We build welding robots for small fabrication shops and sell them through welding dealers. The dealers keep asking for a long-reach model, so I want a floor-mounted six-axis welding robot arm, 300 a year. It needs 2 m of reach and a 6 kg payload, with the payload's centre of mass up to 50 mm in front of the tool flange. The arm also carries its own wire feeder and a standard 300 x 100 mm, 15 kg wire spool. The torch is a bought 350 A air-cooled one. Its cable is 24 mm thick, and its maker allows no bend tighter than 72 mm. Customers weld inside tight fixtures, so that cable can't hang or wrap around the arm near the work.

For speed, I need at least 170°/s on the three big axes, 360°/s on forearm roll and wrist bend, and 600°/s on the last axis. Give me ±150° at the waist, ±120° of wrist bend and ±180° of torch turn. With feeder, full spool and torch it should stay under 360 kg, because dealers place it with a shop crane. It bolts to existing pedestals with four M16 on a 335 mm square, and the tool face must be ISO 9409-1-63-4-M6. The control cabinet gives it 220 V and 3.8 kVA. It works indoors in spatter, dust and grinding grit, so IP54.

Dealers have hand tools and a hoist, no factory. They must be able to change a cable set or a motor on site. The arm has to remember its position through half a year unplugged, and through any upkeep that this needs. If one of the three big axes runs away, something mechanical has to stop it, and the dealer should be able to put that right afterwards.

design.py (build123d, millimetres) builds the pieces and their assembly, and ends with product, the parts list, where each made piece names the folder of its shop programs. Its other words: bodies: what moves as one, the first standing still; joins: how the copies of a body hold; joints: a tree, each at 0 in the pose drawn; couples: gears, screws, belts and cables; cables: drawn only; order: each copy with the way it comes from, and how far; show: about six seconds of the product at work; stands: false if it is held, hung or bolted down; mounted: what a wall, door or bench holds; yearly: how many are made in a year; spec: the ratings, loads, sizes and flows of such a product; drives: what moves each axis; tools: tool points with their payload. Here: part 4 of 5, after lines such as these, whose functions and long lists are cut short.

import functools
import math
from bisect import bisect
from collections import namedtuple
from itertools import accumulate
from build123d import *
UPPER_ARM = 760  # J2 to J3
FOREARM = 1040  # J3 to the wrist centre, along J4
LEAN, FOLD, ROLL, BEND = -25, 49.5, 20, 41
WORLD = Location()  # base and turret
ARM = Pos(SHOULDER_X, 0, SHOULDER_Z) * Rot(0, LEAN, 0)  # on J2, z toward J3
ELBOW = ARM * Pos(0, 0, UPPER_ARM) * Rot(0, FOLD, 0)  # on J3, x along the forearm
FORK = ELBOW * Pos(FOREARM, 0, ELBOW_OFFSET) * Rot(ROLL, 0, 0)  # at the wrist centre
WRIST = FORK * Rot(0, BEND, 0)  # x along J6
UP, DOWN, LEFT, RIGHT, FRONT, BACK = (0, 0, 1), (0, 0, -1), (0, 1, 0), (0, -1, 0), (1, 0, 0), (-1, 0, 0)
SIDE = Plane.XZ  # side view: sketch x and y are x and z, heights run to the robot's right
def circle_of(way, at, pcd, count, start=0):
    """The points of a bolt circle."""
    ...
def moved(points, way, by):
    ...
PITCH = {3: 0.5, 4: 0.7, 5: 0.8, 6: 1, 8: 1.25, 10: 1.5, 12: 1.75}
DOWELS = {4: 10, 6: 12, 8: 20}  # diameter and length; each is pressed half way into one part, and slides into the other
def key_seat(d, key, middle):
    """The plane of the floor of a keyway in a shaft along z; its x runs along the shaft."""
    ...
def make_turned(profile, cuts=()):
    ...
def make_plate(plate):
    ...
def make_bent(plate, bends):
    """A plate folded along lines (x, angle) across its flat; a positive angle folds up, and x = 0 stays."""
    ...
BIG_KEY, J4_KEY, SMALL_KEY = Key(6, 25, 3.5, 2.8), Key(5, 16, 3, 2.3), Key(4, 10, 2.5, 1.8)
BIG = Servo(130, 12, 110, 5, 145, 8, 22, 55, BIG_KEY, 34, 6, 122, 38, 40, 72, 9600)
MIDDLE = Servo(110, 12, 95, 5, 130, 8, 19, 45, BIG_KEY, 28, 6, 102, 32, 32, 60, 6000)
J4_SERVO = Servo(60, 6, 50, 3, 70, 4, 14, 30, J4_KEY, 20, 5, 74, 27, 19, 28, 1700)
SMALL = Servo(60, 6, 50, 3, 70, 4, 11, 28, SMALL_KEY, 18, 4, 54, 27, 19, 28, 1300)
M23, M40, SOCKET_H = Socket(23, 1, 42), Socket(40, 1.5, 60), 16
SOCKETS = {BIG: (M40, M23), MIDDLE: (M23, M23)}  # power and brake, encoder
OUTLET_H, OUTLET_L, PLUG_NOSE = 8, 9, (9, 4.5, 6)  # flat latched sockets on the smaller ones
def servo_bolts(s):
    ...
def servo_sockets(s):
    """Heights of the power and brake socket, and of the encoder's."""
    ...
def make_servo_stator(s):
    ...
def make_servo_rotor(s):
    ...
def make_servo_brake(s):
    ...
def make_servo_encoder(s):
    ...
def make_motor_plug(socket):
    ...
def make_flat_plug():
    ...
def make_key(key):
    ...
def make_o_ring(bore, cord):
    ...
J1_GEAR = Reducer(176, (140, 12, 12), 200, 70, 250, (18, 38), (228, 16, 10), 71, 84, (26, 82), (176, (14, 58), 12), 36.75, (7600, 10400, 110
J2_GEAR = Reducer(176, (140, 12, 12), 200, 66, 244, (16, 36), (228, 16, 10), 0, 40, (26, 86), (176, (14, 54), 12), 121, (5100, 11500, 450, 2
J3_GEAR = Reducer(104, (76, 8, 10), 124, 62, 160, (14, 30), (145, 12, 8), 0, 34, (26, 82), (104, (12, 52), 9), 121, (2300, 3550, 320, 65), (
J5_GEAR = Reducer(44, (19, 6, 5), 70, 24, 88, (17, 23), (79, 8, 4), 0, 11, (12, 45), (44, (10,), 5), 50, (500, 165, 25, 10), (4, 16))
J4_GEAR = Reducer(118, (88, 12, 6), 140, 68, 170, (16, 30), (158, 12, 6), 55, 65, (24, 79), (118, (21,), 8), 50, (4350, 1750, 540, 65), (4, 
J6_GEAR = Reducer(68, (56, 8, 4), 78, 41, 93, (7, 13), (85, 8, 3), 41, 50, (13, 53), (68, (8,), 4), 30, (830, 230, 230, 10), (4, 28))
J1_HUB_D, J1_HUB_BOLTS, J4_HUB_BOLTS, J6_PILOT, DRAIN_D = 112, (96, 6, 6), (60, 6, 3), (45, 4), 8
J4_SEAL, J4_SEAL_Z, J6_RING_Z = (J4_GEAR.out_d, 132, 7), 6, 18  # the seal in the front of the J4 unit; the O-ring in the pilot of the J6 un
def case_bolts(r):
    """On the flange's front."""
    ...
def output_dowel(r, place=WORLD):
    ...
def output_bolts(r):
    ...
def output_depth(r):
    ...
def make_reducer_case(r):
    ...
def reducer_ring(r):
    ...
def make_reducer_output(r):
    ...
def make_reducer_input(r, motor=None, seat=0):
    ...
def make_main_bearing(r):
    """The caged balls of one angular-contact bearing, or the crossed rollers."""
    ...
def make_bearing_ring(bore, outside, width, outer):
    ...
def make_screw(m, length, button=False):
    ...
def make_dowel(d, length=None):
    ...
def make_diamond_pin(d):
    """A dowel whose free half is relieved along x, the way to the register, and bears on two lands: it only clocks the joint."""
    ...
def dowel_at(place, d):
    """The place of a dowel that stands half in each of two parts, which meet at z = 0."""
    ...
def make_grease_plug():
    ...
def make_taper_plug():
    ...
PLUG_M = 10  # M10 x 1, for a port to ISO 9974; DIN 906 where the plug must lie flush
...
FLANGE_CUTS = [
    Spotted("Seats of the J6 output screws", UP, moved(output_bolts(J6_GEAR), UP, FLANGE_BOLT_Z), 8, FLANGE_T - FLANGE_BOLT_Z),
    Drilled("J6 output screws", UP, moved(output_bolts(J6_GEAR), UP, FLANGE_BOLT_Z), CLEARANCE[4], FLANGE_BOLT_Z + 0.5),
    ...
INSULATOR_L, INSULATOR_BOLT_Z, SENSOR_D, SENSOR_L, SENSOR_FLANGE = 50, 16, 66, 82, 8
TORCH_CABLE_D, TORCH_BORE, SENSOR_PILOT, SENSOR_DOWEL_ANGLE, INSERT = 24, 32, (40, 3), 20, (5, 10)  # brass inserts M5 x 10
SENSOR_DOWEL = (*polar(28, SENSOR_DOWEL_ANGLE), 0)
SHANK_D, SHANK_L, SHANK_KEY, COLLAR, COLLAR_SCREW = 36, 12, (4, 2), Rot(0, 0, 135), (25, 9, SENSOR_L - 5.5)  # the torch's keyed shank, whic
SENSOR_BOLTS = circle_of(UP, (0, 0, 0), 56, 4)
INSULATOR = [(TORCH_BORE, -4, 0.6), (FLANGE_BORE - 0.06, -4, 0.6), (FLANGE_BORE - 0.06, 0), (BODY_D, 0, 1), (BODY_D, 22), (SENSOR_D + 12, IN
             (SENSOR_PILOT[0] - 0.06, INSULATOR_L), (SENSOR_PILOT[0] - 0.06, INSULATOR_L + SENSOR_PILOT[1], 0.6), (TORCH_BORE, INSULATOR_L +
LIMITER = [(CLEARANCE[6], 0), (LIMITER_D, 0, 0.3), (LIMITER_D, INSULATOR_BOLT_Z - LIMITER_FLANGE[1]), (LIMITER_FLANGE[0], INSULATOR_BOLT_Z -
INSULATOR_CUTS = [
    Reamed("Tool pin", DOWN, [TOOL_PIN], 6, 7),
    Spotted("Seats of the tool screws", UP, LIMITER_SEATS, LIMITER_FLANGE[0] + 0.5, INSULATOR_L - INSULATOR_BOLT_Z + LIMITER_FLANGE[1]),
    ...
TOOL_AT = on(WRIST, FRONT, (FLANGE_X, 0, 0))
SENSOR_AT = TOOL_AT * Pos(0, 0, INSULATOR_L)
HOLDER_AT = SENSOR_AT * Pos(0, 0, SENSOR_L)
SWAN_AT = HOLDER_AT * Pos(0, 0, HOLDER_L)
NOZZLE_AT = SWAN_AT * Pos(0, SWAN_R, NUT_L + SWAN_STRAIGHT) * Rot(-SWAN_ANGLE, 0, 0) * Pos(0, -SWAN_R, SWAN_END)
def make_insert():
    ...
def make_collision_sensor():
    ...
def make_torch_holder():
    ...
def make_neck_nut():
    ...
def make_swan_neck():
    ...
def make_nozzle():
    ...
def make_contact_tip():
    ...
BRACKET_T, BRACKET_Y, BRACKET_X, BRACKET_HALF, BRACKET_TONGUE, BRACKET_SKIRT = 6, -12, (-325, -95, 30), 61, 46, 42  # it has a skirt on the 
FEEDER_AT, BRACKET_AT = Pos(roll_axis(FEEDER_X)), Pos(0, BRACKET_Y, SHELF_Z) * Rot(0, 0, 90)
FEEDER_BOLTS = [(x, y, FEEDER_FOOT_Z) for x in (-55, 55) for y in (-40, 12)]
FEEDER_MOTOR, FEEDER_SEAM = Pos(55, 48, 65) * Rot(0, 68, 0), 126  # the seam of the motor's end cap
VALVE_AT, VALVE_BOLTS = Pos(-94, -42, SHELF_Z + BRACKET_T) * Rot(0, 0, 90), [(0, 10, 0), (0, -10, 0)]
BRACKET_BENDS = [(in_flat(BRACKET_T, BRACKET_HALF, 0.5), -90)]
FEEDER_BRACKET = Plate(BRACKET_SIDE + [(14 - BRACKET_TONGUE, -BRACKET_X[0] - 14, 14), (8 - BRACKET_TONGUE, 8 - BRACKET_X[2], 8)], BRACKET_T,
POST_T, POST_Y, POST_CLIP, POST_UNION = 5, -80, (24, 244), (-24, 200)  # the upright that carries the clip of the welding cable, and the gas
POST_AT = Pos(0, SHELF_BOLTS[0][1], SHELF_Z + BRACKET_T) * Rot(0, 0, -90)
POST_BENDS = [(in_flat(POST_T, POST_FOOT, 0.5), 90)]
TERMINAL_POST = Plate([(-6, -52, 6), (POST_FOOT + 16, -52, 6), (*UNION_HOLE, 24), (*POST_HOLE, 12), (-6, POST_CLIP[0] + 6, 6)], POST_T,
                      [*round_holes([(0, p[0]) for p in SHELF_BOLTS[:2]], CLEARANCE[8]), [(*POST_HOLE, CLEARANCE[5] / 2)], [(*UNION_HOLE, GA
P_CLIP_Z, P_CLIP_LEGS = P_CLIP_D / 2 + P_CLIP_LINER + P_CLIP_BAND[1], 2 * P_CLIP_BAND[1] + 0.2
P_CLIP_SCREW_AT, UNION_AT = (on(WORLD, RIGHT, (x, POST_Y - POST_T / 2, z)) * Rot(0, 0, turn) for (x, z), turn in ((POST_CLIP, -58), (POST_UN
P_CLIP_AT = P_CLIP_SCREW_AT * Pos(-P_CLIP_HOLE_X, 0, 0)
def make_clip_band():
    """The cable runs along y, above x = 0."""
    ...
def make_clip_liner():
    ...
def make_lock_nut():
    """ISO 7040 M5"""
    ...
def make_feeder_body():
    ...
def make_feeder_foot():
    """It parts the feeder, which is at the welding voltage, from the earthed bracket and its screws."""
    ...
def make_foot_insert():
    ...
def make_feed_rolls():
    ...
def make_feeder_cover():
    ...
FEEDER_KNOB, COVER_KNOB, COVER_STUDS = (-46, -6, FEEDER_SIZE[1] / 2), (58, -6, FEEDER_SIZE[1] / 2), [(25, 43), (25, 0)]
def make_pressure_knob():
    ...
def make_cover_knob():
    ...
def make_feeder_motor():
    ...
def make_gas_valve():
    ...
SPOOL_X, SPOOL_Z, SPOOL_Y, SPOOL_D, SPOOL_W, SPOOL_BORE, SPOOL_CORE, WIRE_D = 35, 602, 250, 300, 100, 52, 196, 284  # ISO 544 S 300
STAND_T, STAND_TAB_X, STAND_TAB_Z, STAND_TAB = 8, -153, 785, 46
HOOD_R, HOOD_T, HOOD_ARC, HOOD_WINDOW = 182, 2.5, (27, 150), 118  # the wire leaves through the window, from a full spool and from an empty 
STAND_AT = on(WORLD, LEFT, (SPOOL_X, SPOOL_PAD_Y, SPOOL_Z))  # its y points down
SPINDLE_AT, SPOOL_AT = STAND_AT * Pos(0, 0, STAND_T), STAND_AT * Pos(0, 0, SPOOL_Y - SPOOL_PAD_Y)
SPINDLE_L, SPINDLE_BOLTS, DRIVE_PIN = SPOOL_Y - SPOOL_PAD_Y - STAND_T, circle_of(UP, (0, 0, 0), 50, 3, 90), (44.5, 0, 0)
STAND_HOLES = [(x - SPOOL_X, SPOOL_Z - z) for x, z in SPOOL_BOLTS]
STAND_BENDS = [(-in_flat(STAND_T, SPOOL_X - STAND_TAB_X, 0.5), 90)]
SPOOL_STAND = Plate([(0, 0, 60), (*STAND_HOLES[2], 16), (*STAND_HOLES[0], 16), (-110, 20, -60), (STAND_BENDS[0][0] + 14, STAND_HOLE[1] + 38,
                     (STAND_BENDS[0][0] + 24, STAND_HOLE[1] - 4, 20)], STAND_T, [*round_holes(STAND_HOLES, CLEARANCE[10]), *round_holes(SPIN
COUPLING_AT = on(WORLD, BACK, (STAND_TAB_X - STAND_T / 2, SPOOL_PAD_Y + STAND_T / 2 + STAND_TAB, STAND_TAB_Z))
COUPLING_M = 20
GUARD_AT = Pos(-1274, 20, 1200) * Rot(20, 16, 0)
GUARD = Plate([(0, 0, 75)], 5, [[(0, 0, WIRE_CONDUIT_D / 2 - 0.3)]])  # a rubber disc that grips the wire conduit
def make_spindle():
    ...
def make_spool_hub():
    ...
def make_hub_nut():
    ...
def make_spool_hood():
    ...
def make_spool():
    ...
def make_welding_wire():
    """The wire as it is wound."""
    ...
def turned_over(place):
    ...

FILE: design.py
def each(place, points, way=UP, lift=0):
    """Places at the points of a piece's frame, lifted along way, whose z points along way."""
    return [on(place, way, p) for p in moved(points, way, lift)]


def key_at(place, d, key, middle):
    return place * key_seat(d, key, middle).location


def ring_at(place, cord):
    """An O-ring in the groove of a face at z = 0."""
    return place * Pos(0, 0, -0.4 * cord)


def plug_at(place, s, socket):
    z = servo_sockets(s)[socket]
    return on(place, FRONT, (s.frame / 2 + SOCKET_H, 0, z)) if s in SOCKETS else on(place, LEFT, (s.frame / 2 + OUTLET_H / 2, 0, z))


BELT_ENDS = [FORK * belt_frame(p, 0) for p in PRONGS]  # J5, then J6
WRIST_MOTORS = [FORK * belt_frame(p, WEB_Y, p.centres) for p in PRONGS]
LARGE_MOTORS, ELBOW_MOTOR, ROLL_MOTOR = [J1_MOTOR, J2_MOTOR], ELBOW * J3_MOTOR, ELBOW * J4_MOTOR
J1_ROTOR = J1_MOTOR * Rot(0, 0, 180 - J1_MOTOR_ANGLE)  # a tooth faces the wheel
J4_ROTOR = ROLL_MOTOR * Rot(0, 0, 180 / J4_BELT.teeth[1])  # its pulley is in mesh with the belt
LARGE_ROTORS = [J1_ROTOR, J2_MOTOR]
GEARS = {"J1": (J1_GEAR, J1_AT, J1_AT, J1_INPUT),  # each reducer, and the places of its case, output and input
         "J2": (J2_GEAR, J2_AT, ARM * on(WORLD, LEFT, (0, J2_Y, 0)), J2_AT * Rot(0, 0, 90)),
         "J3": (J3_GEAR, ELBOW * J3_AT, ARM * Pos(0, 0, UPPER_ARM) * J3_AT, ELBOW * J3_AT * Rot(0, 0, -90)),
         "J4": (J4_GEAR, ELBOW * J4_AT, on(FORK, BACK, (J4_X - FOREARM, 0, 0)), ELBOW * J4_AT),
         "J5": (J5_GEAR, FORK * J5_AT, WRIST * J5_AT, BELT_ENDS[0] * Pos(0, 0, J5_Y)),
         "J6": (J6_GEAR, WRIST * J6_AT, WRIST * J6_AT, WRIST * J6_AT)}
CASE, OUTPUT, INPUT = ({name: row[k] for name, row in GEARS.items()} for k in (1, 2, 3))
BEARINGS = {name: [CASE[name] * Pos(0, 0, z) for z in r.race[1]] for name, (r, *_) in GEARS.items()}
PULLEYS = [at * Pos(0, 0, PULLEY_Y - out) for places, out in ((BELT_ENDS, 0), (WRIST_MOTORS, WEB_Y)) for at in places]
SMALL_KEYS = [*(key_at(at, SMALL.shaft, SMALL_KEY, SMALL.key_z) for at in WRIST_MOTORS), key_at(BELT_ENDS[0], SMALL.shaft, SMALL_KEY, WEB_Y + SMALL.key_z), *(key_at(BELT_ENDS[1], d, SMALL_KEY, z) for d, z in SHAFT_KEYS)]
RING_GEAR_AT = on(WRIST, FRONT, (0, 0, 0)) * Rot(0, 0, (180 - (belt_angle(RIGHT_PRONG) + BEND) * BEVEL_TEETH[0]) / BEVEL_TEETH[1])  # in mesh with the pinion
PIVOT_AT, FLANGE_AT = on(FORK, RIGHT, (0, 0, 0)), on(WRIST, FRONT, (J6_X, 0, 0))
SHAFT_BEARINGS = [PIVOT_AT * Pos(0, 0, z) for z in (PIVOT_Z, PIVOT_TOP - SHAFT_BEARING[2])]
DRIVE_AT = on(FORK, FRONT, (DRIVE_X - FOREARM, 0, 0))
J4_PULLEY_AT = INPUT["J4"] * Pos(0, 0, J4_GEAR.input[1])
PULLEY_SCREWS = [*(on(at, LEFT, (0, SMALL.shaft / 2 + 5, PULLEY_SCREW_Z)) for at in PULLEYS), on(J4_ROTOR, LEFT, (0, J4_SERVO.shaft / 2 + 5, J4_PULLEY_SCREW_Z))]
OUTPUT_DOWELS = {name: OUTPUT[name] * Pos(output_dowel(r)) for name, (r, *_) in GEARS.items() if r.dowel}
STOPS, BUFFER_AT = [Pos(J1_STOP), *each(ARM, ARM_STOPS, LEFT)], on(NECK_AT, RIGHT, NECK_STOP)
GREASE_PLUGS = [*each(WORLD, J1_PLUGS), *each(WORLD, J2_PLUGS, LEFT), *each(ELBOW, J3_PLUGS, LEFT), *each(ARM, [(0, e.seat_y, e.z) for e in ARM_ENDS], RIGHT)]
TAPER_PLUGS = [on(frame, port.way, port.points[0]) * Pos(0, 0, -0.5) for frame, port in zip((WORLD, WRIST, WRIST), (J1_DRAIN, *WRIST_PORTS))]
CAPS = [on(ARM, RIGHT, (0, e.side_y + CAP_SINK - GASKET_GAP, e.z)) for e in ARM_ENDS]
BLOCKS = [at * Pos(0, BLOCK_T / 2, (c.size[1] - SQUEEZE) / 2) * Rot(90, 0, 0) for c, at in CLAMPS]
SADDLES = [turned_over(at * Pos(0, 0, c.size[1] - SQUEEZE + SADDLE_T)) for c, at in CLAMPS]
UNDER_HATCH, JUNCTION = HATCH_AT * Rot(0, 180, 0), ELBOW * JUNCTION_PAD * Pos(0, 0, GASKET_GAP)
FITTINGS = [at * Rot(0, 0, swivel) for at, swivel in zip([*each(ARM, ARM_PORTS, RIGHT), JUNCTION * Pos(FITTING_AT)], (88, -102, 30))]
COUPLERS = [on(ARM * RACK_AT, FRONT, (RACK_FOOT - RACK_T / 2, y, high)) * Rot(0, 0, 90) for high, y in RACK_SLOTS]
OUTLETS = each(JUNCTION, GLANDS, BACK)
WRIST_PLUG_AT = OUTLETS[1] * Rot(0, 0, -90)
BOARD_AT, ON_PANEL = UNDER_HATCH * Pos(0, BOARD_Y, SPACER_H), PANEL_AT * Pos(0, 0, PANEL_T)
LID_AT = ELBOW * GEAR_COVER_AT * Pos(0, 0, GEAR_COVER_T + GASKET_GAP)
GUIDE_TUBE_AT, FEEDER = LID_AT * Pos(0, 0, LID_T), ELBOW * FEEDER_AT
ENTRY_AT = PARTITION_AT * Pos(0, 0, GASKET_GAP)
EARTHS = [PANEL_AT * Pos(EARTH_AT) * Rot(0, 180, 0), PARTITION_AT * Pos(BASE_EARTH) * Rot(0, 0, 90), on(ARM, RIGHT, ARM_EARTH) * Rot(0, 0, 180)]
GAS_UNIONS = [ON_PANEL * Pos(GAS_UNION[:2]), ELBOW * UNION_AT]
GASKET_SINK = Pos(0, 0, (GASKET_GAP - GASKET_T) / 2)  # a gasket is squeezed from both sides
UNDER = Pos(0, 0, -GASKET_GAP) * GASKET_SINK
BULKHEADS = {"Welding socket": (WELD_SOCKET, 14, 26, 13), "Feeder socket": (FEEDER_SOCKET, 16, 14, 14), "Gas union": (GAS_UNION, 18, 22, 6)}  # outside, inside, bore

# Screws: the body that carries them, thread, length and places; a fifth entry marks button heads
Screws = namedtuple("Screws", "body m length places button", defaults=[False])
SCREWS = {
    "Sleeve screw": Screws("base", 4, 12, each(Pos(0, 0, SLEEVE_Z), SLEEVE_BOLTS, UP, SLEEVE_FLANGE_T)),
    "J1 carrier bolt": Screws("base", 12, 40, each(WORLD, J1_OUTPUT_BOLTS, DOWN)),
    "Connector plate screw": Screws("base", 5, 12, each(ON_PANEL, PANEL_BOLTS), True),
    "Connector screw, thread sealant": Screws("base", 4, 8, each(ON_PANEL, HAN_BOLTS, UP, HAN_FLANGE)),
    "Earth screw": Screws("base", 5, 6, [EARTHS[0] * Pos(0, 0, 1)]),
    "Base earth screw": Screws("base", 5, 8, [EARTHS[1] * Pos(0, 0, 1)]),
    "Cable entry screw": Screws("base", 5, 25, each(ENTRY_AT, ENTRY_BOLTS, UP, ENTRY_T)),
    "Hatch screw": Screws("base", 5, 12, each(HATCH_AT, HATCH_BOLTS, UP, HATCH_T), True),
    "Board screw": Screws("base", 3, 6, each(BOARD_AT, BOARD_HOLES, UP, BOARD_T)),
    "Battery clip screw, thread sealant": Screws("base", 3, 5, each(UNDER_HATCH, CLIP_BOLTS, UP, CLIP_WALL)),
    "J1 case bolt": Screws("turret", 10, 40, each(CASE["J1"], case_bolts(J1_GEAR), DOWN)),
    "J1 wheel screw, thread lock": Screws("J1 input", 6, 20, each(INPUT["J1"] * Pos(0, 0, J1_GEAR.input[1]), J1_WHEEL.cuts[0].points)),
    "J1 pinion screw, thread lock": Screws("J1 rotor", 6, 20, [J1_ROTOR * Pos(0, 0, BIG.shaft_l + 1 + END_WASHER[1])]),
    "J1 motor screw": Screws("turret", 8, 22, each(J1_MOTOR, servo_bolts(BIG), DOWN)),
    "J2 case bolt": Screws("turret", 10, 40, each(CASE["J2"], case_bolts(J2_GEAR), DOWN)),
    "J2 input screw, thread lock": Screws("J2 rotor", 6, 25, each(INPUT["J2"], [(0, 0, J2_GEAR.input[0])], DOWN)),
    "J2 motor screw": Screws("turret", 8, 25, each(J2_MOTOR, servo_bolts(BIG), DOWN)),
    "Deck clamp screw, thread lock": Screws("turret", 6, 10, each(DECK_CLAMP_AT, clamp_bolts(LARGE_CLAMP), UP, SADDLE_T)),
    "Spool stand screw": Screws("turret", 10, 25, each(STAND_AT, STAND_HOLES, UP, STAND_T)),
    "Spindle screw": Screws("turret", 8, 20, each(STAND_AT, SPINDLE_BOLTS, DOWN)),
    "J2 output bolt": Screws("upper arm", 12, 40, each(ARM, arm_bolts(ARM_ENDS[0]), RIGHT)),
    "J3 output bolt": Screws("upper arm", 10, 40, each(ARM, arm_bolts(ARM_ENDS[1]), RIGHT)),
    "Arm cap screw": Screws("upper arm", 5, 12, [p for at, e in zip(CAPS, ARM_ENDS) for p in each(at, cap_bolts(e), UP, CAP_T)], True),
    "Arm earth screw": Screws("upper arm", 5, 8, [EARTHS[2] * Pos(0, 0, 1)]),
    "Connector bracket screw, thread lock": Screws("upper arm", 5, 10, each(ARM * RACK_AT, RACK_BOLTS, UP, RACK_T)),
    "Arm clamp screw, thread lock": Screws("upper arm", 6, 12, [p for c, at in CLAMPS[1:] for p in each(at, clamp_bolts(c), UP, SADDLE_T)]),
    "J3 case bolt": Screws("elbow", 8, 35, each(CASE["J3"], case_bolts(J3_GEAR), DOWN)),
    "J3 input screw, thread lock": Screws("J3 rotor", 6, 30, each(INPUT["J3"], [(0, 0, J3_GEAR.input[0])], DOWN)),
    "J3 motor screw": Screws("elbow", 8, 25, each(ELBOW_MOTOR, servo_bolts(MIDDLE), DOWN)),
    "J4 case screw": Screws("elbow", 6, 30, each(CASE["J4"], case_bolts(J4_GEAR), DOWN)),
    "J4 pulley screw, thread lock": Screws("J4 input", 3, 12, each(J4_PULLEY_AT, J4_PULLEY_BOLTS)),
    "J4 motor screw": Screws("elbow", 4, 10, each(ROLL_MOTOR, servo_bolts(J4_SERVO), DOWN)),
    "J4 motor plate screw": Screws("elbow", 5, 12, each(ROLL_MOTOR, J4_PLATE_BOLTS, DOWN)),
    "J4 tension screw, thread lock": Screws("elbow", 5, TENSION_L, each(ELBOW, [TENSION_SEAT], LEFT, TENSION_L)),
    "Gear cover screw": Screws("elbow", 5, 16, each(ELBOW * GEAR_COVER_AT, GEAR_COVER_BOLTS, UP, GEAR_COVER_T - COVER_SINK[1])),
    "Belt lid screw": Screws("elbow", 5, 14, each(GUIDE_TUBE_AT, LID_BOLTS)),
    "Guide tube screw": Screws("elbow", 4, 10, each(GUIDE_TUBE_AT, TUBE_BOLTS, UP, TUBE_FLANGE[1])),
    "Junction box screw": Screws("elbow", 5, 20, each(JUNCTION, JUNCTION_BOLTS, UP, JUNCTION_SEAT)),
    "Stop finger screw": Screws("elbow", 8, 20, each(ELBOW, FINGER_BOLTS, UP, FINGER_T)),
    "Feeder bracket screw, thread lock": Screws("elbow", 8, 25, each(ELBOW, SHELF_BOLTS[:2], UP, BRACKET_T + POST_T)),
    "Short feeder bracket screw, thread lock": Screws("elbow", 8, 20, each(ELBOW, SHELF_BOLTS[2:], UP, BRACKET_T)),
    "Feeder screw": Screws("elbow", 6, 14, each(FEEDER, FEEDER_BOLTS, DOWN, BRACKET_T)),
    "Gas valve screw": Screws("elbow", 5, 12, each(ELBOW * VALVE_AT, VALVE_BOLTS, DOWN, BRACKET_T)),
    "P-clip screw": Screws("elbow", 5, 16, [ELBOW * P_CLIP_SCREW_AT * Pos(0, 0, P_CLIP_LEGS)]),
    "J4 output screw": Screws("forearm", 6, 20, each(DRIVE_AT, DRIVE_BOLTS)),
    "Neck screw": Screws("forearm", 6, 25, each(NECK_AT, NECK_BOLTS)),
    "J4 buffer screw": Screws("forearm", 10, 25, [BUFFER_AT * Pos(0, 0, BUFFER_FLOOR)]),
    "Fork screw": Screws("forearm", 6, 30, each(NECK_AT, FORK_BOLTS, DOWN, NECK_FLANGE_T)),
    "J5 case screw": Screws("forearm", 4, 12, each(CASE["J5"], case_bolts(J5_GEAR), UP, J5_GEAR.flange[1] - J5_GEAR.flange[0])),
    "Pivot sleeve screw": Screws("forearm", 4, 12, each(PIVOT_AT, PIVOT_CUTS[0].points)),
    **{f"{p.name} {name}": screws for p, at in zip(PRONGS, WRIST_MOTORS) for name, screws in (
        ("motor screw", Screws("forearm", 4, 10, each(at, servo_bolts(SMALL), DOWN))),
        ("motor plate screw", Screws("forearm", 5, 12, each(at, MOTOR_PLATE_BOLTS, UP, MOTOR_PLATE_T))),
        ("cover screw", Screws("forearm", 4, 20, each(FORK, cover_bolts(p, COVER_FACE + COVER_SEAT), p.way))))},
    "J5 output screw": Screws("wrist", 5, 20, each(OUTPUT["J5"], output_bolts(J5_GEAR), DOWN, J5_Y - J5_BOLT_Y)),
    "J6 case screw": Screws("wrist", 3, 12, each(CASE["J6"], case_bolts(J6_GEAR), DOWN)),
    "J6 output screw": Screws("flange", 4, 12, each(FLANGE_AT, FLANGE_CUTS[0].points)),

    "Tool screw": Screws("flange", 6, 25, each(TOOL_AT, TOOL_BOLTS, UP, INSULATOR_BOLT_Z)),
    "Sensor screw": Screws("flange", 5, 16, each(SENSOR_AT, SENSOR_BOLTS, UP, SENSOR_FLANGE)),
    "Torch clamp screw": Screws("flange", 4, 16, each(SENSOR_AT * COLLAR, [COLLAR_SCREW], LEFT)),
}


def screws(name):
    s = SCREWS[name]
    return [at * make_screw(s.m, s.length, s.button) for at in s.places]


if __name__ == "__main__":
    assembly = Compound(children=[
        WORLD * make_base(),  # Base-1
        Pos(0, 0, SLEEVE_Z) * make_grooved_tube(SLEEVE, SLEEVE_GROOVE, SLEEVE_CUTS),  # Cable sleeve-1
        Pos(0, 0, SLEEVE_Z + SLEEVE_RING_Z) * make_o_ring(J1_GEAR.bore - 4, 2),  # Cable sleeve O-ring-1
        *[at * make_edge_ring(SLEEVE_BORE) for at in (turned_over(Pos(0, 0, J1_BOLT_Z - 2)), Pos(0, 0, SLEEVE_TOP))],  # J1 edge ring
        ENTRY_AT * UNDER * make_plate(ENTRY_GASKET),  # Cable entry gasket-1
        ENTRY_AT * make_entry_frame(),  # Cable entry frame-1
        ENTRY_AT * make_entry_grommets(),  # Cable entry grommets-1
        PANEL_AT * UNDER * make_plate(PANEL_GASKET),  # Connector plate gasket-1
        PANEL_AT * make_plate(PANEL),  # Connector plate-1
        ON_PANEL * Pos(HAN_AT[0]) * make_industrial_connector(POWER_CONTACTS),  # Power connector-1
        ON_PANEL * Pos(HAN_AT[1]) * make_industrial_connector(SIGNAL_CONTACTS),  # Signal connector-1
        ON_PANEL * Pos(WELD_SOCKET[:2]) * make_bulkhead(WELD_SOCKET[2], *BULKHEADS["Welding socket"][1:]),  # Welding socket-1
        turned_over(PANEL_AT * Pos(WELD_SOCKET[:2])) * make_panel_nut(WELD_SOCKET[2]),  # Welding socket nut-1
        ON_PANEL * Pos(FEEDER_SOCKET[:2]) * make_bulkhead(FEEDER_SOCKET[2], *BULKHEADS["Feeder socket"][1:]),  # Feeder socket-1
        turned_over(PANEL_AT * Pos(FEEDER_SOCKET[:2])) * make_panel_nut(FEEDER_SOCKET[2]),  # Feeder socket nut-1
        *[at * make_bulkhead(GAS_UNION[2], *BULKHEADS["Gas union"][1:], True) for at in GAS_UNIONS],  # Gas union
        *[turned_over(at * Pos(0, 0, -t)) * make_panel_nut(GAS_UNION[2]) for at, t in zip(GAS_UNIONS, (PANEL_T, POST_T))],  # Gas union nut
        *[at * make_earth_lug() for at in EARTHS],  # Earth lug
        HATCH_AT * UNDER * make_plate(HATCH_GASKET),  # Battery hatch gasket-1
        HATCH_AT * make_plate(HATCH),  # Battery hatch-1
        *[at * make_spacer() for at in each(UNDER_HATCH, SPACERS)],  # Board spacer
        BOARD_AT * make_plate(BOARD),  # Encoder battery board-1
        UNDER_HATCH * Pos(0, BATTERY_Y, 0) * make_battery_clip(),  # Battery clip-1
        UNDER_HATCH * Pos(0, BATTERY_Y, CLIP_WALL + BATTERY[2] / 2) * make_battery(),  # Encoder battery-1
        STOPS[0] * make_turned(stop_pin(J1_PIN)),  # Stop pin-1
        STOPS[1] * make_turned(stop_pin(J2_PIN)),  # J2 stop pin-1
        STOPS[2] * make_turned(stop_pin(J3_PIN)),  # J3 stop pin-1
        *[at * Pos(0, 0, s.free - J1_PIN.free) * make_stop_sleeve(J1_PIN) for at, s in zip(STOPS, (J1_PIN, J2_PIN))],  # Stop sleeve
        STOPS[2] * make_stop_sleeve(J3_PIN),  # J3 stop sleeve-1
        BUFFER_AT * make_buffer_core(),  # Buffer core-1
        BUFFER_AT * make_buffer_tyre(),  # Buffer-1
        *[at * make_grease_plug() for at in GREASE_PLUGS],  # Grease plug
        *[at * make_taper_plug() for at in TAPER_PLUGS],  # Taper plug
        *[dowel_at(OUTPUT_DOWELS[j], 8) * make_diamond_pin(8) for j in ("J1", "J2", "J3")],  # Large dowel
        *[dowel_at(at, 6) * make_diamond_pin(6) for at in (DRIVE_AT * Pos(DRIVE_DOWEL), NECK_AT * Pos(FORK_DOWEL))],  # Forearm dowel
        *[dowel_at(at, 4) * make_diamond_pin(4) for at in (OUTPUT_DOWELS["J5"], OUTPUT_DOWELS["J6"], SENSOR_AT * Pos(SENSOR_DOWEL) * Rot(0, 0, SENSOR_DOWEL_ANGLE), OUTPUT_DOWELS["J4"])],  # Small dowel

        WORLD * make_turret(),  # Turret-1
        turned_over(Pos(0, 0, CEILING + J1_SEAL[2] + 1)) * make_lip_seal(*J1_SEAL),  # J1 lip seal-1
        INPUT["J1"] * Pos(0, 0, J1_GEAR.input[1]) * make_spur(J1_WHEEL),  # J1 wheel-1
        J1_ROTOR * make_spur(J1_PINION),  # J1 pinion-1
        J1_ROTOR * Pos(0, 0, BIG.shaft_l + 1) * make_turned(PINION_WASHER),  # J1 pinion washer-1
        Pos(EYE_AT) * make_eye_bolt(),  # Eye bolt-1

        CASE["J1"] * make_reducer_case(J1_GEAR),  # J1 reducer case-1
        OUTPUT["J1"] * make_reducer_output(J1_GEAR),  # J1 reducer output-1
        INPUT["J1"] * make_reducer_input(J1_GEAR),  # J1 reducer input-1
        *[at * make_main_bearing(J1_GEAR) for at in BEARINGS["J1"]],  # J1 reducer main bearing
        CASE["J2"] * make_reducer_case(J2_GEAR),  # J2 reducer case-1
        OUTPUT["J2"] * make_reducer_output(J2_GEAR),  # J2 reducer output-1
        INPUT["J2"] * make_reducer_input(J2_GEAR, BIG, J2_MOTOR_Y - BIG.shaft_l - J2_Y),  # J2 reducer input-1
        *[at * make_main_bearing(J2_GEAR) for at in BEARINGS["J2"]],  # J2 reducer main bearing
        CASE["J3"] * make_reducer_case(J3_GEAR),  # J3 reducer case-1
        OUTPUT["J3"] * make_reducer_output(J3_GEAR),  # J3 reducer output-1
        INPUT["J3"] * make_reducer_input(J3_GEAR, MIDDLE, J3_MOTOR_Y - MIDDLE.shaft_l - J3_Y),  # J3 reducer input-1
        *[at * make_main_bearing(J3_GEAR) for at in BEARINGS["J3"]],  # J3 reducer main bearing
        CASE["J4"] * make_reducer_case(J4_GEAR),  # J4 reducer case-1
        OUTPUT["J4"] * make_reducer_output(J4_GEAR),  # J4 reducer output-1
        INPUT["J4"] * make_reducer_input(J4_GEAR),  # J4 reducer input-1
        *[at * make_main_bearing(J4_GEAR) for at in BEARINGS["J4"]],  # J4 reducer main bearing
        CASE["J4"] * Pos(0, 0, J4_SEAL_Z) * make_lip_seal(*J4_SEAL),  # J4 reducer seal-1
        CASE["J5"] * make_reducer_case(J5_GEAR),  # J5 reducer case-1
        OUTPUT["J5"] * make_reducer_output(J5_GEAR),  # J5 reducer output-1
        INPUT["J5"] * make_reducer_input(J5_GEAR),  # J5 reducer input-1
        *[at * make_main_bearing(J5_GEAR) for at in BEARINGS["J5"]],  # J5 reducer main bearing
        CASE["J6"] * make_reducer_case(J6_GEAR),  # J6 reducer case-1
        OUTPUT["J6"] * make_reducer_output(J6_GEAR),  # J6 reducer output-1
        INPUT["J6"] * make_reducer_input(J6_GEAR),  # J6 reducer input-1
        *[at * make_main_bearing(J6_GEAR) for at in BEARINGS["J6"]],  # J6 reducer main bearing
        *[ring_at(CASE[j] * Pos(0, 0, GEARS[j][0].flange[1]), 3) * make_o_ring(*reducer_ring(J1_GEAR)) for j in ("J1", "J2")],  # Large reducer O-ring
        ring_at(CASE["J3"] * Pos(0, 0, J3_GEAR.flange[1]), 2) * make_o_ring(*reducer_ring(J3_GEAR)),  # J3 reducer O-ring-1
        ring_at(CASE["J4"] * Pos(0, 0, J4_GEAR.flange[1]), 2) * make_o_ring(*reducer_ring(J4_GEAR)),  # J4 reducer O-ring-1
        CASE["J6"] * Pos(0, 0, J6_RING_Z) * make_o_ring(J6_GEAR.body_d - 4, 2),  # J6 reducer O-ring-1

        *[at * make_servo_stator(BIG) for at in LARGE_MOTORS],  # Large motor stator
        *[at * make_servo_rotor(BIG) for at in LARGE_ROTORS],  # Large motor rotor
        *[at * make_servo_brake(BIG) for at in LARGE_MOTORS],  # Large motor brake
        *[at * make_servo_encoder(BIG) for at in LARGE_MOTORS],  # Large motor encoder
        *[ring_at(at, 3) * make_o_ring(BIG.pilot + 4, 3) for at in LARGE_MOTORS],  # Large motor O-ring
        ELBOW_MOTOR * make_servo_stator(MIDDLE),  # J3 motor stator-1
        ELBOW_MOTOR * make_servo_rotor(MIDDLE),  # J3 motor rotor-1
        ELBOW_MOTOR * make_servo_brake(MIDDLE),  # J3 motor brake-1
        ELBOW_MOTOR * make_servo_encoder(MIDDLE),  # J3 motor encoder-1
        ring_at(ELBOW_MOTOR, 3) * make_o_ring(MIDDLE.pilot + 4, 3),  # J3 motor O-ring-1
        ROLL_MOTOR * make_servo_stator(J4_SERVO),  # J4 motor stator-1
        J4_ROTOR * make_servo_rotor(J4_SERVO),  # J4 motor rotor-1
        ROLL_MOTOR * make_servo_brake(J4_SERVO),  # J4 motor brake-1
        ROLL_MOTOR * make_servo_encoder(J4_SERVO),  # J4 motor encoder-1
        *[at * make_servo_stator(SMALL) for at in WRIST_MOTORS],  # Small motor stator
        *[at * make_servo_rotor(SMALL) for at in WRIST_MOTORS],  # Small motor rotor
        *[at * make_servo_brake(SMALL) for at in WRIST_MOTORS],  # Small motor brake
        *[at * make_servo_encoder(SMALL) for at in WRIST_MOTORS],  # Small motor encoder
        *[plug_at(at, BIG, 0) * make_motor_plug(M40) for at in LARGE_MOTORS],  # Large motor plug
        *[at * make_motor_plug(M23) for at in [*(plug_at(at, BIG, 1) for at in LARGE_MOTORS), *(plug_at(ELBOW_MOTOR, MIDDLE, k) for k in (0, 1))]],  # Motor plug
        *[plug_at(at, s, k) * make_flat_plug() for at, s in zip([ROLL_MOTOR, *WRIST_MOTORS], (J4_SERVO, SMALL, SMALL)) for k in (0, 1)],  # Small motor plug
        *[key_at(at, s.shaft, s.key, s.key_z) * make_key(BIG_KEY) for at, s in zip([*LARGE_ROTORS, ELBOW_MOTOR], (BIG, BIG, MIDDLE))],  # Large key
        key_at(J4_ROTOR, J4_SERVO.shaft, J4_KEY, J4_SERVO.key_z) * make_key(J4_KEY),  # J4 key-1
        *[at * make_key(SMALL_KEY) for at in SMALL_KEYS],  # Small key

        ARM * make_upper_arm(),  # Upper arm-1
        CAPS[0] * UNDER * make_plate(SHOULDER_GASKET),  # Shoulder cap gasket-1
        CAPS[0] * make_plate(SHOULDER_CAP),  # Shoulder cap-1
        CAPS[1] * UNDER * make_plate(ELBOW_GASKET),  # Elbow cap gasket-1
        CAPS[1] * make_plate(ELBOW_CAP),  # Elbow cap-1
        ARM * RACK_AT * make_bent(RACK, RACK_BENDS),  # Connector bracket-1
        *[at * make_harness_socket() for at in COUPLERS],  # Harness socket
        *[at * Pos(0, 0, COUPLER_L[1]) * make_harness_plug() for at in COUPLERS],  # Harness plug
        BLOCKS[0] * make_plate(clamp_block(LARGE_CLAMP)),  # Deck clamp block-1
        SADDLES[0] * make_bent(*saddle(LARGE_CLAMP)),  # Deck clamp saddle-1
        *[at * make_plate(clamp_block(SMALL_CLAMP)) for at in BLOCKS[1:]],  # Arm clamp block
        *[at * make_bent(*saddle(SMALL_CLAMP)) for at in SADDLES[1:]],  # Arm clamp saddle

        ELBOW * make_elbow(),  # Elbow housing-1
        DRIVE_AT * make_turned(DRIVE_FLANGE, DRIVE_CUTS),  # J4 drive flange-1
        DRIVE_AT * Pos(0, 0, TUBE_SEAL_Z) * make_lip_seal(*TUBE_SEAL),  # Guide tube seal-1
        J4_PULLEY_AT * make_j4_input_pulley(),  # J4 input pulley-1
        J4_ROTOR * make_j4_motor_pulley(),  # J4 motor pulley-1
        on(ELBOW, FRONT, roll_axis(J4_BELT_X)) * make_belt(BELTS["J4"]),  # J4 belt-1
        ROLL_MOTOR * make_j4_motor_plate(),  # J4 motor plate-1
        ELBOW * GEAR_COVER_AT * UNDER * make_plate(GEAR_GASKET),  # Gear cover gasket-1
        ELBOW * GEAR_COVER_AT * make_plate(GEAR_COVER),  # Gear cover-1
        *[at * make_dowel(*COVER_DOWEL) for at in each(ELBOW, [roll_axis(GEAR_FACE_X + COVER_DOWEL_DEPTH, *p) for p in COVER_DOWELS], BACK)],  # Cover dowel
        LID_AT * UNDER * make_plate(LID_GASKET),  # Belt lid gasket-1
        LID_AT * make_plate(BELT_LID),  # Belt lid-1
        GUIDE_TUBE_AT * make_turned(GUIDE_TUBE, GUIDE_TUBE_CUTS),  # J4 guide tube-1
        *[GUIDE_TUBE_AT * at * make_edge_ring(TUBE_BORE) for at in (Pos(0, 0, TUBE_FLANGE[1]), turned_over(Pos(0, 0, -TUBE_L)))],  # J4 edge ring
        ELBOW * Pos(0, 0, FINGER_Z) * make_plate(STOP_FINGER),  # J4 stop finger-1
        JUNCTION * UNDER * make_plate(JUNCTION_GASKET),  # Junction box gasket-1
        JUNCTION * make_junction_box(),  # Junction box-1
        *[at * make_conduit_fitting() for at in FITTINGS],  # Conduit fitting
        *[at * Rot(0, 0, 30) * make_gland() for at in OUTLETS[::2]],  # Cable gland
        OUTLETS[1] * Rot(0, 0, 30) * make_wrist_socket(),  # Wrist harness socket-1
        WRIST_PLUG_AT * make_wrist_plug(),  # Wrist harness plug-1

        NECK_AT * make_neck(),  # Forearm neck-1
        on(FORK, FRONT, (0, 0, HARNESS_Z)) * make_harness_grommet(),  # Wrist harness grommet-1
        FORK * make_fork(),  # Forearm fork-1
        FORK * SIDE.offset(-RIM_Y - GASKET_T).location * GASKET_SINK.inverse() * make_plate(prong_gasket(LEFT_PRONG)),  # J5 cover gasket-1
        FORK * SIDE.offset(RIM_Y).location * GASKET_SINK * make_plate(prong_gasket(RIGHT_PRONG)),  # J6 cover gasket-1
        FORK * make_prong_cover(LEFT_PRONG),  # J5 belt cover-1
        FORK * make_prong_cover(RIGHT_PRONG),  # J6 belt cover-1
        *[at * make_plate(MOTOR_PLATE) for at in WRIST_MOTORS],  # Motor plate
        *[at * make_pulley() for at in PULLEYS],  # Pulley
        *[at * make_set_screw(4, 5) for at in PULLEY_SCREWS],  # Pulley set screw, thread lock
        PULLEYS[0] * Pos(0, 0, PULLEY_RIM + PULLEY_FACE / 2) * make_belt(BELTS["J5"]),  # J5 belt-1
        PULLEYS[1] * Pos(0, 0, PULLEY_RIM + PULLEY_FACE / 2) * make_belt(BELTS["J6"]),  # J6 belt-1
        PIVOT_AT * make_turned(PIVOT_SLEEVE, PIVOT_CUTS),  # Pivot sleeve-1
        PIVOT_AT * Pos(0, 0, WEB_Y) * make_plate(PIVOT_SHIM),  # Pivot shim-1
        turned_over(SHAFT_BEARINGS[1] * Pos(0, 0, -1)) * make_lip_seal(*SHAFT_SEAL),  # Bevel shaft seal-1
        PIVOT_AT * Pos(0, 0, PIVOT_BEARING_Z) * make_bearing_ring(*PIVOT_BEARING, False),  # Pivot bearing inner ring-1
        PIVOT_AT * Pos(0, 0, PIVOT_BEARING_Z) * make_bearing_ring(*PIVOT_BEARING, True),  # Pivot bearing outer ring-1
        *[at * make_bearing_ring(*SHAFT_BEARING, False) for at in SHAFT_BEARINGS],  # Shaft bearing inner ring
        *[at * make_bearing_ring(*SHAFT_BEARING, True) for at in SHAFT_BEARINGS],  # Shaft bearing outer ring
        BELT_ENDS[1] * make_bevel_shaft(),  # Bevel shaft-1
        BELT_ENDS[1] * make_bevel_gear(BEVEL_TEETH[0]),  # Bevel pinion-1

        BELT_ENDS[1] * Pos(0, 0, PIVOT_TOP) * make_circlip(),  # Circlip-1

        WRIST * make_wrist(),  # Wrist body-1
        on(WRIST, RIGHT, (0, -THROAT_Y, 0)) * make_sealing_cap(),  # Sealing cap-1
        on(WRIST, LEFT, (0, -CHEEK_Y, 0)) * make_lip_seal(*PIVOT_SEAL),  # Pivot seal-1
        on(WRIST, FRONT, (BEVEL_ROOM[1] - J6_SEAL[2], 0, 0)) * make_lip_seal(*J6_SEAL),  # J6 lip seal-1
        RING_GEAR_AT * make_bevel_gear(BEVEL_TEETH[1]),  # Bevel ring gear-1
        *[on(RING_GEAR_AT, (k, 0, 0), (k * (J6_GEAR.input_d / 2 + 6), 0, RING_SCREW_Z)) * make_set_screw(4, 6) for k in (1, -1)],  # Ring gear set screw, thread lock
        FLANGE_AT * make_turned(TOOL_FLANGE, FLANGE_CUTS),  # Tool flange-1
        turned_over(FLANGE_AT * Pos(0, 0, TUBE_END)) * make_edge_ring(FLANGE_TUBE[1]),  # J6 edge ring-1

        dowel_at(TOOL_AT * Pos(TOOL_PIN), 6) * make_dowel(6),  # Tool pin-1
        TOOL_AT * make_turned(INSULATOR, INSULATOR_CUTS),  # Torch insulator-1
        *[at * make_turned(LIMITER) for at in each(TOOL_AT, TOOL_BOLTS)],  # Compression limiter
        *[at * make_insert() for at in each(SENSOR_AT, SENSOR_BOLTS)],  # Threaded insert
        SENSOR_AT * make_collision_sensor(),  # Collision sensor-1
        HOLDER_AT * make_torch_holder(),  # Torch body-1
        SWAN_AT * make_neck_nut(),  # Torch neck nut-1
        SWAN_AT * make_swan_neck(),  # Torch swan neck-1
        NOZZLE_AT * make_nozzle(),  # Torch gas nozzle-1
        NOZZLE_AT * make_contact_tip(),  # Torch contact tip-1

        ELBOW * BRACKET_AT * make_bent(FEEDER_BRACKET, BRACKET_BENDS),  # Feeder bracket-1
        ELBOW * POST_AT * make_bent(TERMINAL_POST, POST_BENDS),  # Terminal post-1
        ELBOW * P_CLIP_AT * make_clip_band(),  # P-clip band-1
        ELBOW * P_CLIP_AT * make_clip_liner(),  # P-clip liner-1
        turned_over(ELBOW * P_CLIP_SCREW_AT * Pos(0, 0, -POST_T)) * make_lock_nut(),  # P-clip nut-1
        FEEDER * make_feeder_body(),  # Feeder body-1
        FEEDER * make_feeder_foot(),  # Feeder foot-1
        *[at * make_foot_insert() for at in each(FEEDER, FEEDER_BOLTS)],  # Feeder foot insert
        FEEDER * make_feed_rolls(),  # Feed rolls-1
        FEEDER * make_feeder_cover(),  # Feeder cover-1
        FEEDER * Pos(FEEDER_KNOB) * make_pressure_knob(),  # Feeder pressure knob-1
        FEEDER * Pos(COVER_KNOB) * make_cover_knob(),  # Feeder cover knob-1
        FEEDER * FEEDER_MOTOR * make_feeder_motor(),  # Feeder motor-1
        ELBOW * VALVE_AT * make_gas_valve(),  # Gas valve-1

        STAND_AT * make_bent(SPOOL_STAND, STAND_BENDS),  # Spool stand-1
        SPINDLE_AT * make_spindle(),  # Spool spindle-1
        SPOOL_AT * make_spool_hub(),  # Spool hub-1
        SPOOL_AT * Pos(0, 0, SPOOL_W) * make_hub_nut(),  # Spool hub nut-1
        SPOOL_AT * Rot(0, 0, -HOOD_ARC[1]) * make_spool_hood(),  # Spool hood-1
        SPOOL_AT * make_spool(),  # Wire spool-1
        SPOOL_AT * make_welding_wire(),  # Welding wire-1
        COUPLING_AT * make_bulkhead(COUPLING_M, 26, 18, 4, True),  # Wire conduit coupling-1
        turned_over(COUPLING_AT * Pos(0, 0, -STAND_T)) * make_panel_nut(COUPLING_M),  # Wire conduit coupling nut-1
        GUARD_AT * make_plate(GUARD),  # Conduit guard-1

        *screws("Sleeve screw"),  # Sleeve screw
        *screws("J1 carrier bolt"),  # J1 carrier bolt
        *screws("Connector plate screw"),  # Connector plate screw
        *screws("Connector screw, thread sealant"),  # Connector screw, thread sealant
        *screws("Earth screw"),  # Earth screw
        *screws("Base earth screw"),  # Base earth screw
        *screws("Cable entry screw"),  # Cable entry screw
        *screws("Hatch screw"),  # Hatch screw
        *screws("Board screw"),  # Board screw
        *screws("Battery clip screw, thread sealant"),  # Battery clip screw, thread sealant
        *screws("J1 case bolt"),  # J1 case bolt
        *screws("J1 wheel screw, thread lock"),  # J1 wheel screw, thread lock
        *screws("J1 pinion screw, thread lock"),  # J1 pinion screw, thread lock
        *screws("J1 motor screw"),  # J1 motor screw
        *screws("J2 case bolt"),  # J2 case bolt
        *screws("J2 input screw, thread lock"),  # J2 input screw, thread lock
        *screws("J2 motor screw"),  # J2 motor screw
        *screws("Deck clamp screw, thread lock"),  # Deck clamp screw, thread lock
        *screws("Spool stand screw"),  # Spool stand screw
        *screws("Spindle screw"),  # Spindle screw
        *screws("J2 output bolt"),  # J2 output bolt
        *screws("J3 output bolt"),  # J3 output bolt
        *screws("Arm cap screw"),  # Arm cap screw
        *screws("Arm earth screw"),  # Arm earth screw
        *screws("Connector bracket screw, thread lock"),  # Connector bracket screw, thread lock
        *screws("Arm clamp screw, thread lock"),  # Arm clamp screw, thread lock
        *screws("J3 case bolt"),  # J3 case bolt
        *screws("J3 input screw, thread lock"),  # J3 input screw, thread lock
        *screws("J3 motor screw"),  # J3 motor screw
        *screws("J4 case screw"),  # J4 case screw
        *screws("J4 pulley screw, thread lock"),  # J4 pulley screw, thread lock
        *screws("J4 motor screw"),  # J4 motor screw
        *screws("J4 motor plate screw"),  # J4 motor plate screw
        *screws("J4 tension screw, thread lock"),  # J4 tension screw, thread lock
        *screws("Gear cover screw"),  # Gear cover screw
        *screws("Belt lid screw"),  # Belt lid screw
        *screws("Guide tube screw"),  # Guide tube screw
        *screws("Junction box screw"),  # Junction box screw
        *screws("Stop finger screw"),  # Stop finger screw
        *screws("Feeder bracket screw, thread lock"),  # Feeder bracket screw, thread lock
        *screws("Short feeder bracket screw, thread lock"),  # Short feeder bracket screw, thread lock
        *screws("Feeder screw"),  # Feeder screw
        *screws("Gas valve screw"),  # Gas valve screw
        *screws("P-clip screw"),  # P-clip screw
        *screws("J4 output screw"),  # J4 output screw
        *screws("Neck screw"),  # Neck screw
        *screws("J4 buffer screw"),  # J4 buffer screw
        *screws("Fork screw"),  # Fork screw
        *screws("J5 case screw"),  # J5 case screw
        *screws("Pivot sleeve screw"),  # Pivot sleeve screw
        *screws("J5 motor screw"),  # J5 motor screw
        *screws("J5 motor plate screw"),  # J5 motor plate screw
        *screws("J5 cover screw"),  # J5 cover screw
        *screws("J6 motor screw"),  # J6 motor screw
        *screws("J6 motor plate screw"),  # J6 motor plate screw
        *screws("J6 cover screw"),  # J6 cover screw
        *screws("J5 output screw"),  # J5 output screw
        *screws("J6 case screw"),  # J6 case screw
        *screws("J6 output screw"),  # J6 output screw
        *screws("Tool screw"),  # Tool screw
        *screws("Sensor screw"),  # Sensor screw
        *screws("Torch clamp screw"),  # Torch clamp screw
    ])


# ---------------------------------------------------------------- the product
ORANGE, BLACK, STEEL = "#f04a14 paint", "black paint", "steel"


def made(folder, material, finish, **more):
    return {"folder": folder, "material": material, "finish": finish, **more}


def bought(name, material, finish, grams, *threads, **more):
    return {"bought": name, "material": material, "finish": finish, "grams": grams, **({"threads": [t for set_ in threads for t in set_]} if threads else {}), **more}


def threads(points, way, m, depth, pitch=None, male=False):
    """Threads that run from the points along way."""
    return [{"male": male, "d": m, "pitch": pitch or PITCH[m], "from": list(Vector(p)), "to": list(Vector(p) + Vector(way) * depth)} for p in points]


ORIGIN = [(0, 0, 0)]
SCREW_FINISHES = {"J2 case bolt": ORANGE, "Arm cap screw": ORANGE, "Neck screw": ORANGE, "J5 cover screw": "zinc steel", "J6 cover screw": "zinc steel", "Arm clamp screw, thread lock": "zinc steel"}
REDUCER_NAMES = {
    "J1": "hollow cycloidal reducer, size 100C, ratio 36.75, rated 980 N m, peak 2450 N m",
    "J2": "cycloidal reducer, size 110E, ratio 121, rated 1078 N m, peak 2695 N m",
    "J3": "cycloidal reducer, size 42N, ratio 121, rated 412 N m, peak 1029 N m",
    "J4": "large-bore hollow strain wave reducer, sealed and filled, size 40, ratio 50, bore 55, rated 137 N m, with a crossed roller output bearing for 849 N m",
    "J5": "strain wave reducer, size 17, ratio 50, rated 26 N m",
    "J6": "large-bore hollow strain wave reducer with a sealed output, size 25, ratio 30, bore 41, rated 15 N m, peak 25 N m"}
MOTOR_NAMES = {
    "Large": (BIG, "AC servo motor 130 frame, 220 V, 3 kW, 9.5 N m, 3000 rpm, 4500 at most, with 24 V brake 16 N m and 23-bit absolute encoder"),
    "J3": (MIDDLE, "AC servo motor 110 frame, 220 V, 1.5 kW, 5 N m, 3000 rpm, 4500 at most, with 24 V brake 8 N m and 23-bit absolute encoder"),
    "J4": (J4_SERVO, "AC servo motor 60 frame, 220 V, 400 W, 1.27 N m, 3000 rpm, 6000 at most, with 24 V brake 1.3 N m and 23-bit absolute encoder"),
    "Small": (SMALL, "AC servo motor 60 frame, 220 V, 200 W, 0.64 N m, 3000 rpm, 6000 at most, with 24 V brake 1.3 N m and 23-bit absolute encoder")}
TORCH, FEEDER_NAME, HOLDER_NAME = "robot MIG/MAG torch 350 A, air-cooled, 45 degree neck", "four-roll feeder unit for 0.8 to 1.6 mm electrodes, 24 V 80 W gear motor with encoder, on an insulating foot", "spool holder for S 300 spools with friction brake and hood"
ENTRY_NAME = "split cable entry frame, size 24B, with steel screw sleeves and strain relief grommets, IP54"
HYBRID_NAME = "keyed M23 hybrid connector, 12 poles 250 V 8 A and 14 screened signal poles"
BUFFER_NAME, SPOOL_NAME, BEVEL_NAME = "polyurethane stop buffer 32 x 18 on a steel core", "welding wire ER70S-6, 1.2 mm, 15 kg on an S 300 spool", "spiral bevel gear, module 2, {} teeth, case-hardened and lapped"
J1_GEAR_NAME, P_CLIP_NAME = "{} of the size 100C cycloidal unit, spur, module 2, {} teeth, case-hardened and ground to grade 5", "P-clip 16 mm, band 12 wide, rubber-lined steel, M5"


def reducer_pieces(j):
    r, name = GEARS[j][0], REDUCER_NAMES[j]
    hub = {"J1": J1_HUB_BOLTS, "J4": J4_HUB_BOLTS}.get(j)
    return {f"{j} reducer case": bought(name, "alloy steel", ORANGE if j in ("J2", "J3") else "blackened steel", r.grams[0]),
            f"{j} reducer output": bought(name, "alloy steel", STEEL, r.grams[1], threads(output_bolts(r), UP, r.out_bolts[2], output_depth(r))),
            f"{j} reducer input": bought(name, "alloy steel", STEEL, r.grams[2], *([threads(circle_of(UP, (0, 0, r.input[1]), *hub[:2]), DOWN, hub[2], 10)] if hub else [])),
            f"{j} reducer main bearing": bought(name, "bearing steel", STEEL, r.grams[3])}


def motor_pieces(size):
    s, name = MOTOR_NAMES[size]
    sockets = [[threads([(s.frame / 2 + SOCKET_H, 0, z)], BACK, k.m, 10, k.pitch, True)] for z, k in zip(servo_sockets(s), SOCKETS[s])] if s in SOCKETS else [[], []]
    return {f"{size} motor stator": bought(name, "steel", BLACK, round(0.56 * s.grams), *sockets[0]), f"{size} motor rotor": bought(name, "steel", STEEL, round(0.24 * s.grams), threads([(0, 0, s.shaft_l)], DOWN, s.end_m, 3 * s.end_m)),
            f"{size} motor brake": bought(name, "steel", BLACK, round(0.16 * s.grams)), f"{size} motor encoder": bought(name, "aluminium", "dark grey plastic", round(0.04 * s.grams), *sockets[1])}


def panel_nut(m):
    return bought(f"hex lock nut M{m}x1.5", "brass", "nickel", m // 2, threads(ORIGIN, UP, m, 5, 1.5))


PIECES = {
    "Base": made("base", "cast iron", ORANGE),
    "Turret": made("turret", "ductile iron", ORANGE),
    "Upper arm": made("upper_arm", "ductile iron", ORANGE),
    "Elbow housing": made("elbow_housing", "aluminium A356", ORANGE),
    "Forearm neck": made("forearm_neck", "aluminium A356", ORANGE),
    "Forearm fork": made("forearm_fork", "aluminium A356", ORANGE),
    "J5 belt cover": made("j5_belt_cover", "aluminium A356", ORANGE),
    "J6 belt cover": made("j6_belt_cover", "aluminium A356", ORANGE),
    "Junction box": made("junction_box", "aluminium A356", ORANGE),
    "Wrist body": made("wrist_body", "aluminium A356", BLACK),
    "Gear cover": made("gear_cover", "aluminium 6061-T6", ORANGE),
    "Cable sleeve": made("cable_sleeve", "steel C45", "blackened steel"),
    "J4 guide tube": made("j4_guide_tube", "steel C45", "blackened steel"),
    "Pivot sleeve": made("pivot_sleeve", "alloy steel 42CrMo4", "blackened steel"),
    "Bevel shaft": made("bevel_shaft", "alloy steel 42CrMo4", STEEL),
    "Tool flange": made("tool_flange", "alloy steel 42CrMo4", "blackened steel"),
    "Torch insulator": made("torch_insulator", "acetal (POM)", "#d8d8d2 plastic"),
    **{name: made(name.lower().replace(" ", "_"), "alloy steel 42CrMo4", "blackened steel") for name in ("Stop pin", "J2 stop pin", "J3 stop pin")},
    "Pivot shim": made("pivot_shim", "steel DC01", STEEL),
    **{name: made(name.lower().replace(" ", "_"), "steel C45", "blackened steel") for name in ("J1 pinion washer", "J4 drive flange")},
    **{name: made(name.lower().replace(" ", "_"), "mild steel S235", finish) for name, finish in (
        ("Connector plate", "zinc steel"), ("Battery hatch", ORANGE), ("Shoulder cap", ORANGE), ("Elbow cap", ORANGE), ("Deck clamp saddle", "zinc steel"), ("Arm clamp saddle", "zinc steel"), ("J4 stop finger", "zinc steel"),
        ("Connector bracket", "zinc steel"), ("Motor plate", "zinc steel"), ("J4 motor plate", "zinc steel"), ("Belt lid", ORANGE), ("Terminal post", ORANGE), ("Spool stand", "#8f8a80 paint"))},
    "Feeder bracket": made("feeder_bracket", "structural steel S355", "#2a2a28 paint"),
    **{name: made(name.lower().replace(" ", "_"), "rubber NBR", "black rubber") for name in (
        "Connector plate gasket", "Battery hatch gasket", "Shoulder cap gasket", "Elbow cap gasket", "Gear cover gasket", "Belt lid gasket", "Junction box gasket", "J5 cover gasket", "J6 cover gasket", "Deck clamp block", "Arm clamp block", "Conduit guard")},
    "Battery clip": made("battery_clip", "PA12", "black plastic"),
    "Encoder battery board": made("encoder_battery_board", "FR4", "green plastic"),

    **{name: piece for j in GEARS for name, piece in reducer_pieces(j).items()},
    **{name: piece for size in MOTOR_NAMES for name, piece in motor_pieces(size).items()},
    "Large motor plug": bought("keyed M40 servo plug, 630 V 70 A", "zinc", "nickel", 260, threads(ORIGIN, DOWN, M40.m, 10, M40.pitch)),
    "Motor plug": bought("keyed M23 servo plug, 630 V 28 A", "zinc", "nickel", 80, threads(ORIGIN, DOWN, M23.m, 10, M23.pitch)),
    "Small motor plug": bought("keyed latching servo plug, 250 V 9 A", "PA6", "black plastic", 3),
    "Large key": bought("parallel key DIN 6885 A 6 x 6 x 25", "steel", STEEL, 7),
    "J4 key": bought("parallel key DIN 6885 A 5 x 5 x 16", "steel", STEEL, 3),
    "Small key": bought("parallel key DIN 6885 A 4 x 4 x 10", "steel", STEEL, 1),
    "Large reducer O-ring": {"bought": "ORING {}x{}".format(*reducer_ring(J1_GEAR))},
    "J3 reducer O-ring": {"bought": "ORING {}x{}".format(*reducer_ring(J3_GEAR))},
    "J4 reducer O-ring": {"bought": "ORING {}x{}".format(*reducer_ring(J4_GEAR))},
    "J6 reducer O-ring": {"bought": f"ORING {J6_GEAR.body_d - 4}x2"},
    "Large motor O-ring": {"bought": f"ORING {BIG.pilot + 4}x3"},
    "J3 motor O-ring": {"bought": f"ORING {MIDDLE.pilot + 4}x3"},
    "Cable sleeve O-ring": {"bought": f"ORING {J1_GEAR.bore - 4}x2"},
    "J1 lip seal": bought("radial shaft seal 70 x 85 x 8, NBR", "rubber NBR", "black rubber", 22),
    "J4 reducer seal": bought(REDUCER_NAMES["J4"], "rubber NBR", "black rubber", 22),
    "Guide tube seal": bought("radial shaft seal 53 x 68 x 7, NBR", "rubber NBR", "black rubber", 14),
    "Pivot seal": bought("radial shaft seal 70 x 78 x 4, NBR", "rubber NBR", "black rubber", 5),
    "J6 lip seal": bought("radial shaft seal 40 x 47 x 4, NBR", "rubber NBR", "black rubber", 3),
    "Bevel shaft seal": bought("radial shaft seal 12 x 22 x 7, FKM", "rubber FKM", "#5a3a2a rubber", 3),
    "Sealing cap": bought("sealing cap 28 x 4, NBR on steel", "rubber NBR", "black rubber", 4),
    "Grease plug": bought("screw plug M10x1 with captive NBR seal", "steel", "zinc steel", 7, threads(ORIGIN, DOWN, PLUG_M, 8, 1, True)),
    "Taper plug": bought("taper screw plug DIN906 M10x1, steel, hexagon socket 5", "steel", "zinc steel", 3.9, threads(ORIGIN, DOWN, PLUG_M, 8, 1, True)),
    **{name: bought(f"polyurethane sleeve {s.d} x {s.sleeve_d} x {s.sleeve_l}, 90 Shore A", "TPU", "#d9d2bc plastic", grams) for name, s, grams in (("Stop sleeve", J1_PIN, 23), ("J3 stop sleeve", J3_PIN, 13))},
    "Buffer core": bought(BUFFER_NAME, "steel", "zinc steel", 28),
    "Buffer": bought(BUFFER_NAME, "TPU", "#d9d2bc plastic", 10),
    "Eye bolt": bought("lifting eye bolt DIN 580 M12", "steel", "zinc steel", 163, threads(ORIGIN, DOWN, 12, 20.5, None, True)),
    "J1 wheel": bought(J1_GEAR_NAME.format("centre gear", J1_TEETH[0]), "case-hardened steel", STEEL, 2580),
    "J1 pinion": bought(J1_GEAR_NAME.format("input gear", J1_TEETH[1]), "case-hardened steel", STEEL, 540),
    "J4 input pulley": bought("timing pulley HTD 5M, 48 teeth, 9 mm belt, flanged, bored 55 and 65", "aluminium", "aluminium", 44),
    "J4 motor pulley": bought("timing pulley HTD 5M, 30 teeth, 9 mm belt, bore 14, keyway", "aluminium", "aluminium", 70, threads([(0, J4_PULLEY_HUB / 2, J4_PULLEY_SCREW_Z)], RIGHT, 4, 7)),
    "Pulley": bought("timing pulley HTD 5M, 20 teeth, 9 mm belt, bore 11, keyway", "aluminium", "aluminium", 25, threads([(0, PULLEY_HUB / 2, PULLEY_SCREW_Z)], RIGHT, 4, 6)),
    **{f"{j} belt": bought(f"timing belt HTD 5M, 5 mm pitch, 9 wide, endless, {belt_length(b)} long", "rubber", "black rubber", belt_length(b) // 32, flexible=True) for j, b in BELTS.items()},
    "Pulley set screw, thread lock": {"bought": "ISO4026 M4x5"},
    "Ring gear set screw, thread lock": {"bought": "ISO4026 M4x6"},
    "Bevel pinion": bought(BEVEL_NAME.format(BEVEL_TEETH[0]), "case-hardened steel", STEEL, 95),
    "Bevel ring gear": bought(BEVEL_NAME.format(BEVEL_TEETH[1]), "case-hardened steel", STEEL, 300, *(threads([(k * RING_HUB[0] / 2, 0, RING_SCREW_Z)], (-k, 0, 0), 4, 7) for k in (1, -1))),
    **{f"Pivot bearing {ring} ring": bought("thin section ball bearing 50 x 65 x 7, radial, sealed, 6.1 kN", "bearing steel", STEEL, grams) for ring, grams in (("inner", 20), ("outer", 32))},
    **{f"Shaft bearing {ring} ring": {"bought": "BEARING 6901"} for ring in ("inner", "outer")},
    "Circlip": bought("external circlip DIN 471 12 x 1", "spring steel", "blackened steel", 0.5, flexible=True),
    **{name: bought(f"diamond locating pin {d} x {DOWELS[d]}, shank p6, hardened and ground", "steel", STEEL, grams) for name, d, grams in (("Large dowel", 8, 6.3), ("Forearm dowel", 6, 2.1), ("Small dowel", 4, 0.8))},
    "Tool pin": {"bought": f"ISO2338 6x{DOWELS[6]}"},
    "Cover dowel": {"bought": "ISO2338 {}x{}".format(*COVER_DOWEL)},
    "Threaded insert": {"bought": "INSERT M{}x{}".format(*INSERT)},
    "Compression limiter": bought("flanged compression limiter for M6, 8 x 16", "steel", "zinc steel", 3),
    **{name: {"bought": f"{'ISO7380' if s.button else 'ISO4762'} M{s.m}x{s.length}", **({"finish": SCREW_FINISHES[name]} if name in SCREW_FINISHES else {})} for name, s in SCREWS.items()},

    "Power connector": bought("keyed modular industrial connector, size 16B, bulkhead housing, 9 poles 690 V 40 A, 12 poles 250 V 10 A, and earth", "aluminium", "grey paint", 300),
    "Signal connector": bought("keyed industrial connector, size 16B, bulkhead housing, 40 poles, 250 V 10 A", "aluminium", "grey paint", 260),
    **{name: bought(kind, "brass", finish, grams, threads(ORIGIN, DOWN, BULKHEADS[name][0][2], BULKHEADS[name][2], 1.5, True)) for name, kind, finish, grams in (
        ("Welding socket", "insulated welding panel socket 50-70, 400 A", "black plastic", 190), ("Feeder socket", "keyed circular panel socket, 10 poles, 60 V 8 A", "nickel", 40), ("Gas union", "bulkhead union for 10 mm gas hose", "brass", 35))},
    **{f"{name} nut": panel_nut(row[0][2]) for name, row in BULKHEADS.items()},
    "Earth lug": bought("toothed, self-locking ring cable lug M5, 4 mm2", "copper", "tin", 2),
    "Cable entry frame": bought(ENTRY_NAME, "PA6-GF30", "black plastic", 90),
    "Cable entry grommets": bought(ENTRY_NAME, "rubber NBR", "black rubber", 75),
    "Cable entry gasket": bought("flat gasket for a cable entry frame of size 24B, NBR", "rubber NBR", "black rubber", 4),
    **{f"{j} edge ring": bought(f"edge protection ring for a {bore} mm bore, NBR", "rubber NBR", "black rubber", bore // 10) for j, bore in (("J1", SLEEVE_BORE), ("J4", TUBE_BORE), ("J6", FLANGE_TUBE[1]))},
    "Wrist harness grommet": bought(f"slit rubber grommet sleeve {WRIST_HARNESS_D} x {HARNESS_HOLE} x {GROMMET_X[1] - GROMMET_X[0]}", "rubber NBR", "black rubber", 12),
    "Board spacer": bought("hexagon spacer M3 x 8, male and female", "brass", "nickel", 2, threads(ORIGIN, DOWN, 3, HATCH_T, None, True), threads([(0, 0, SPACER_H)], DOWN, 3, 6)),
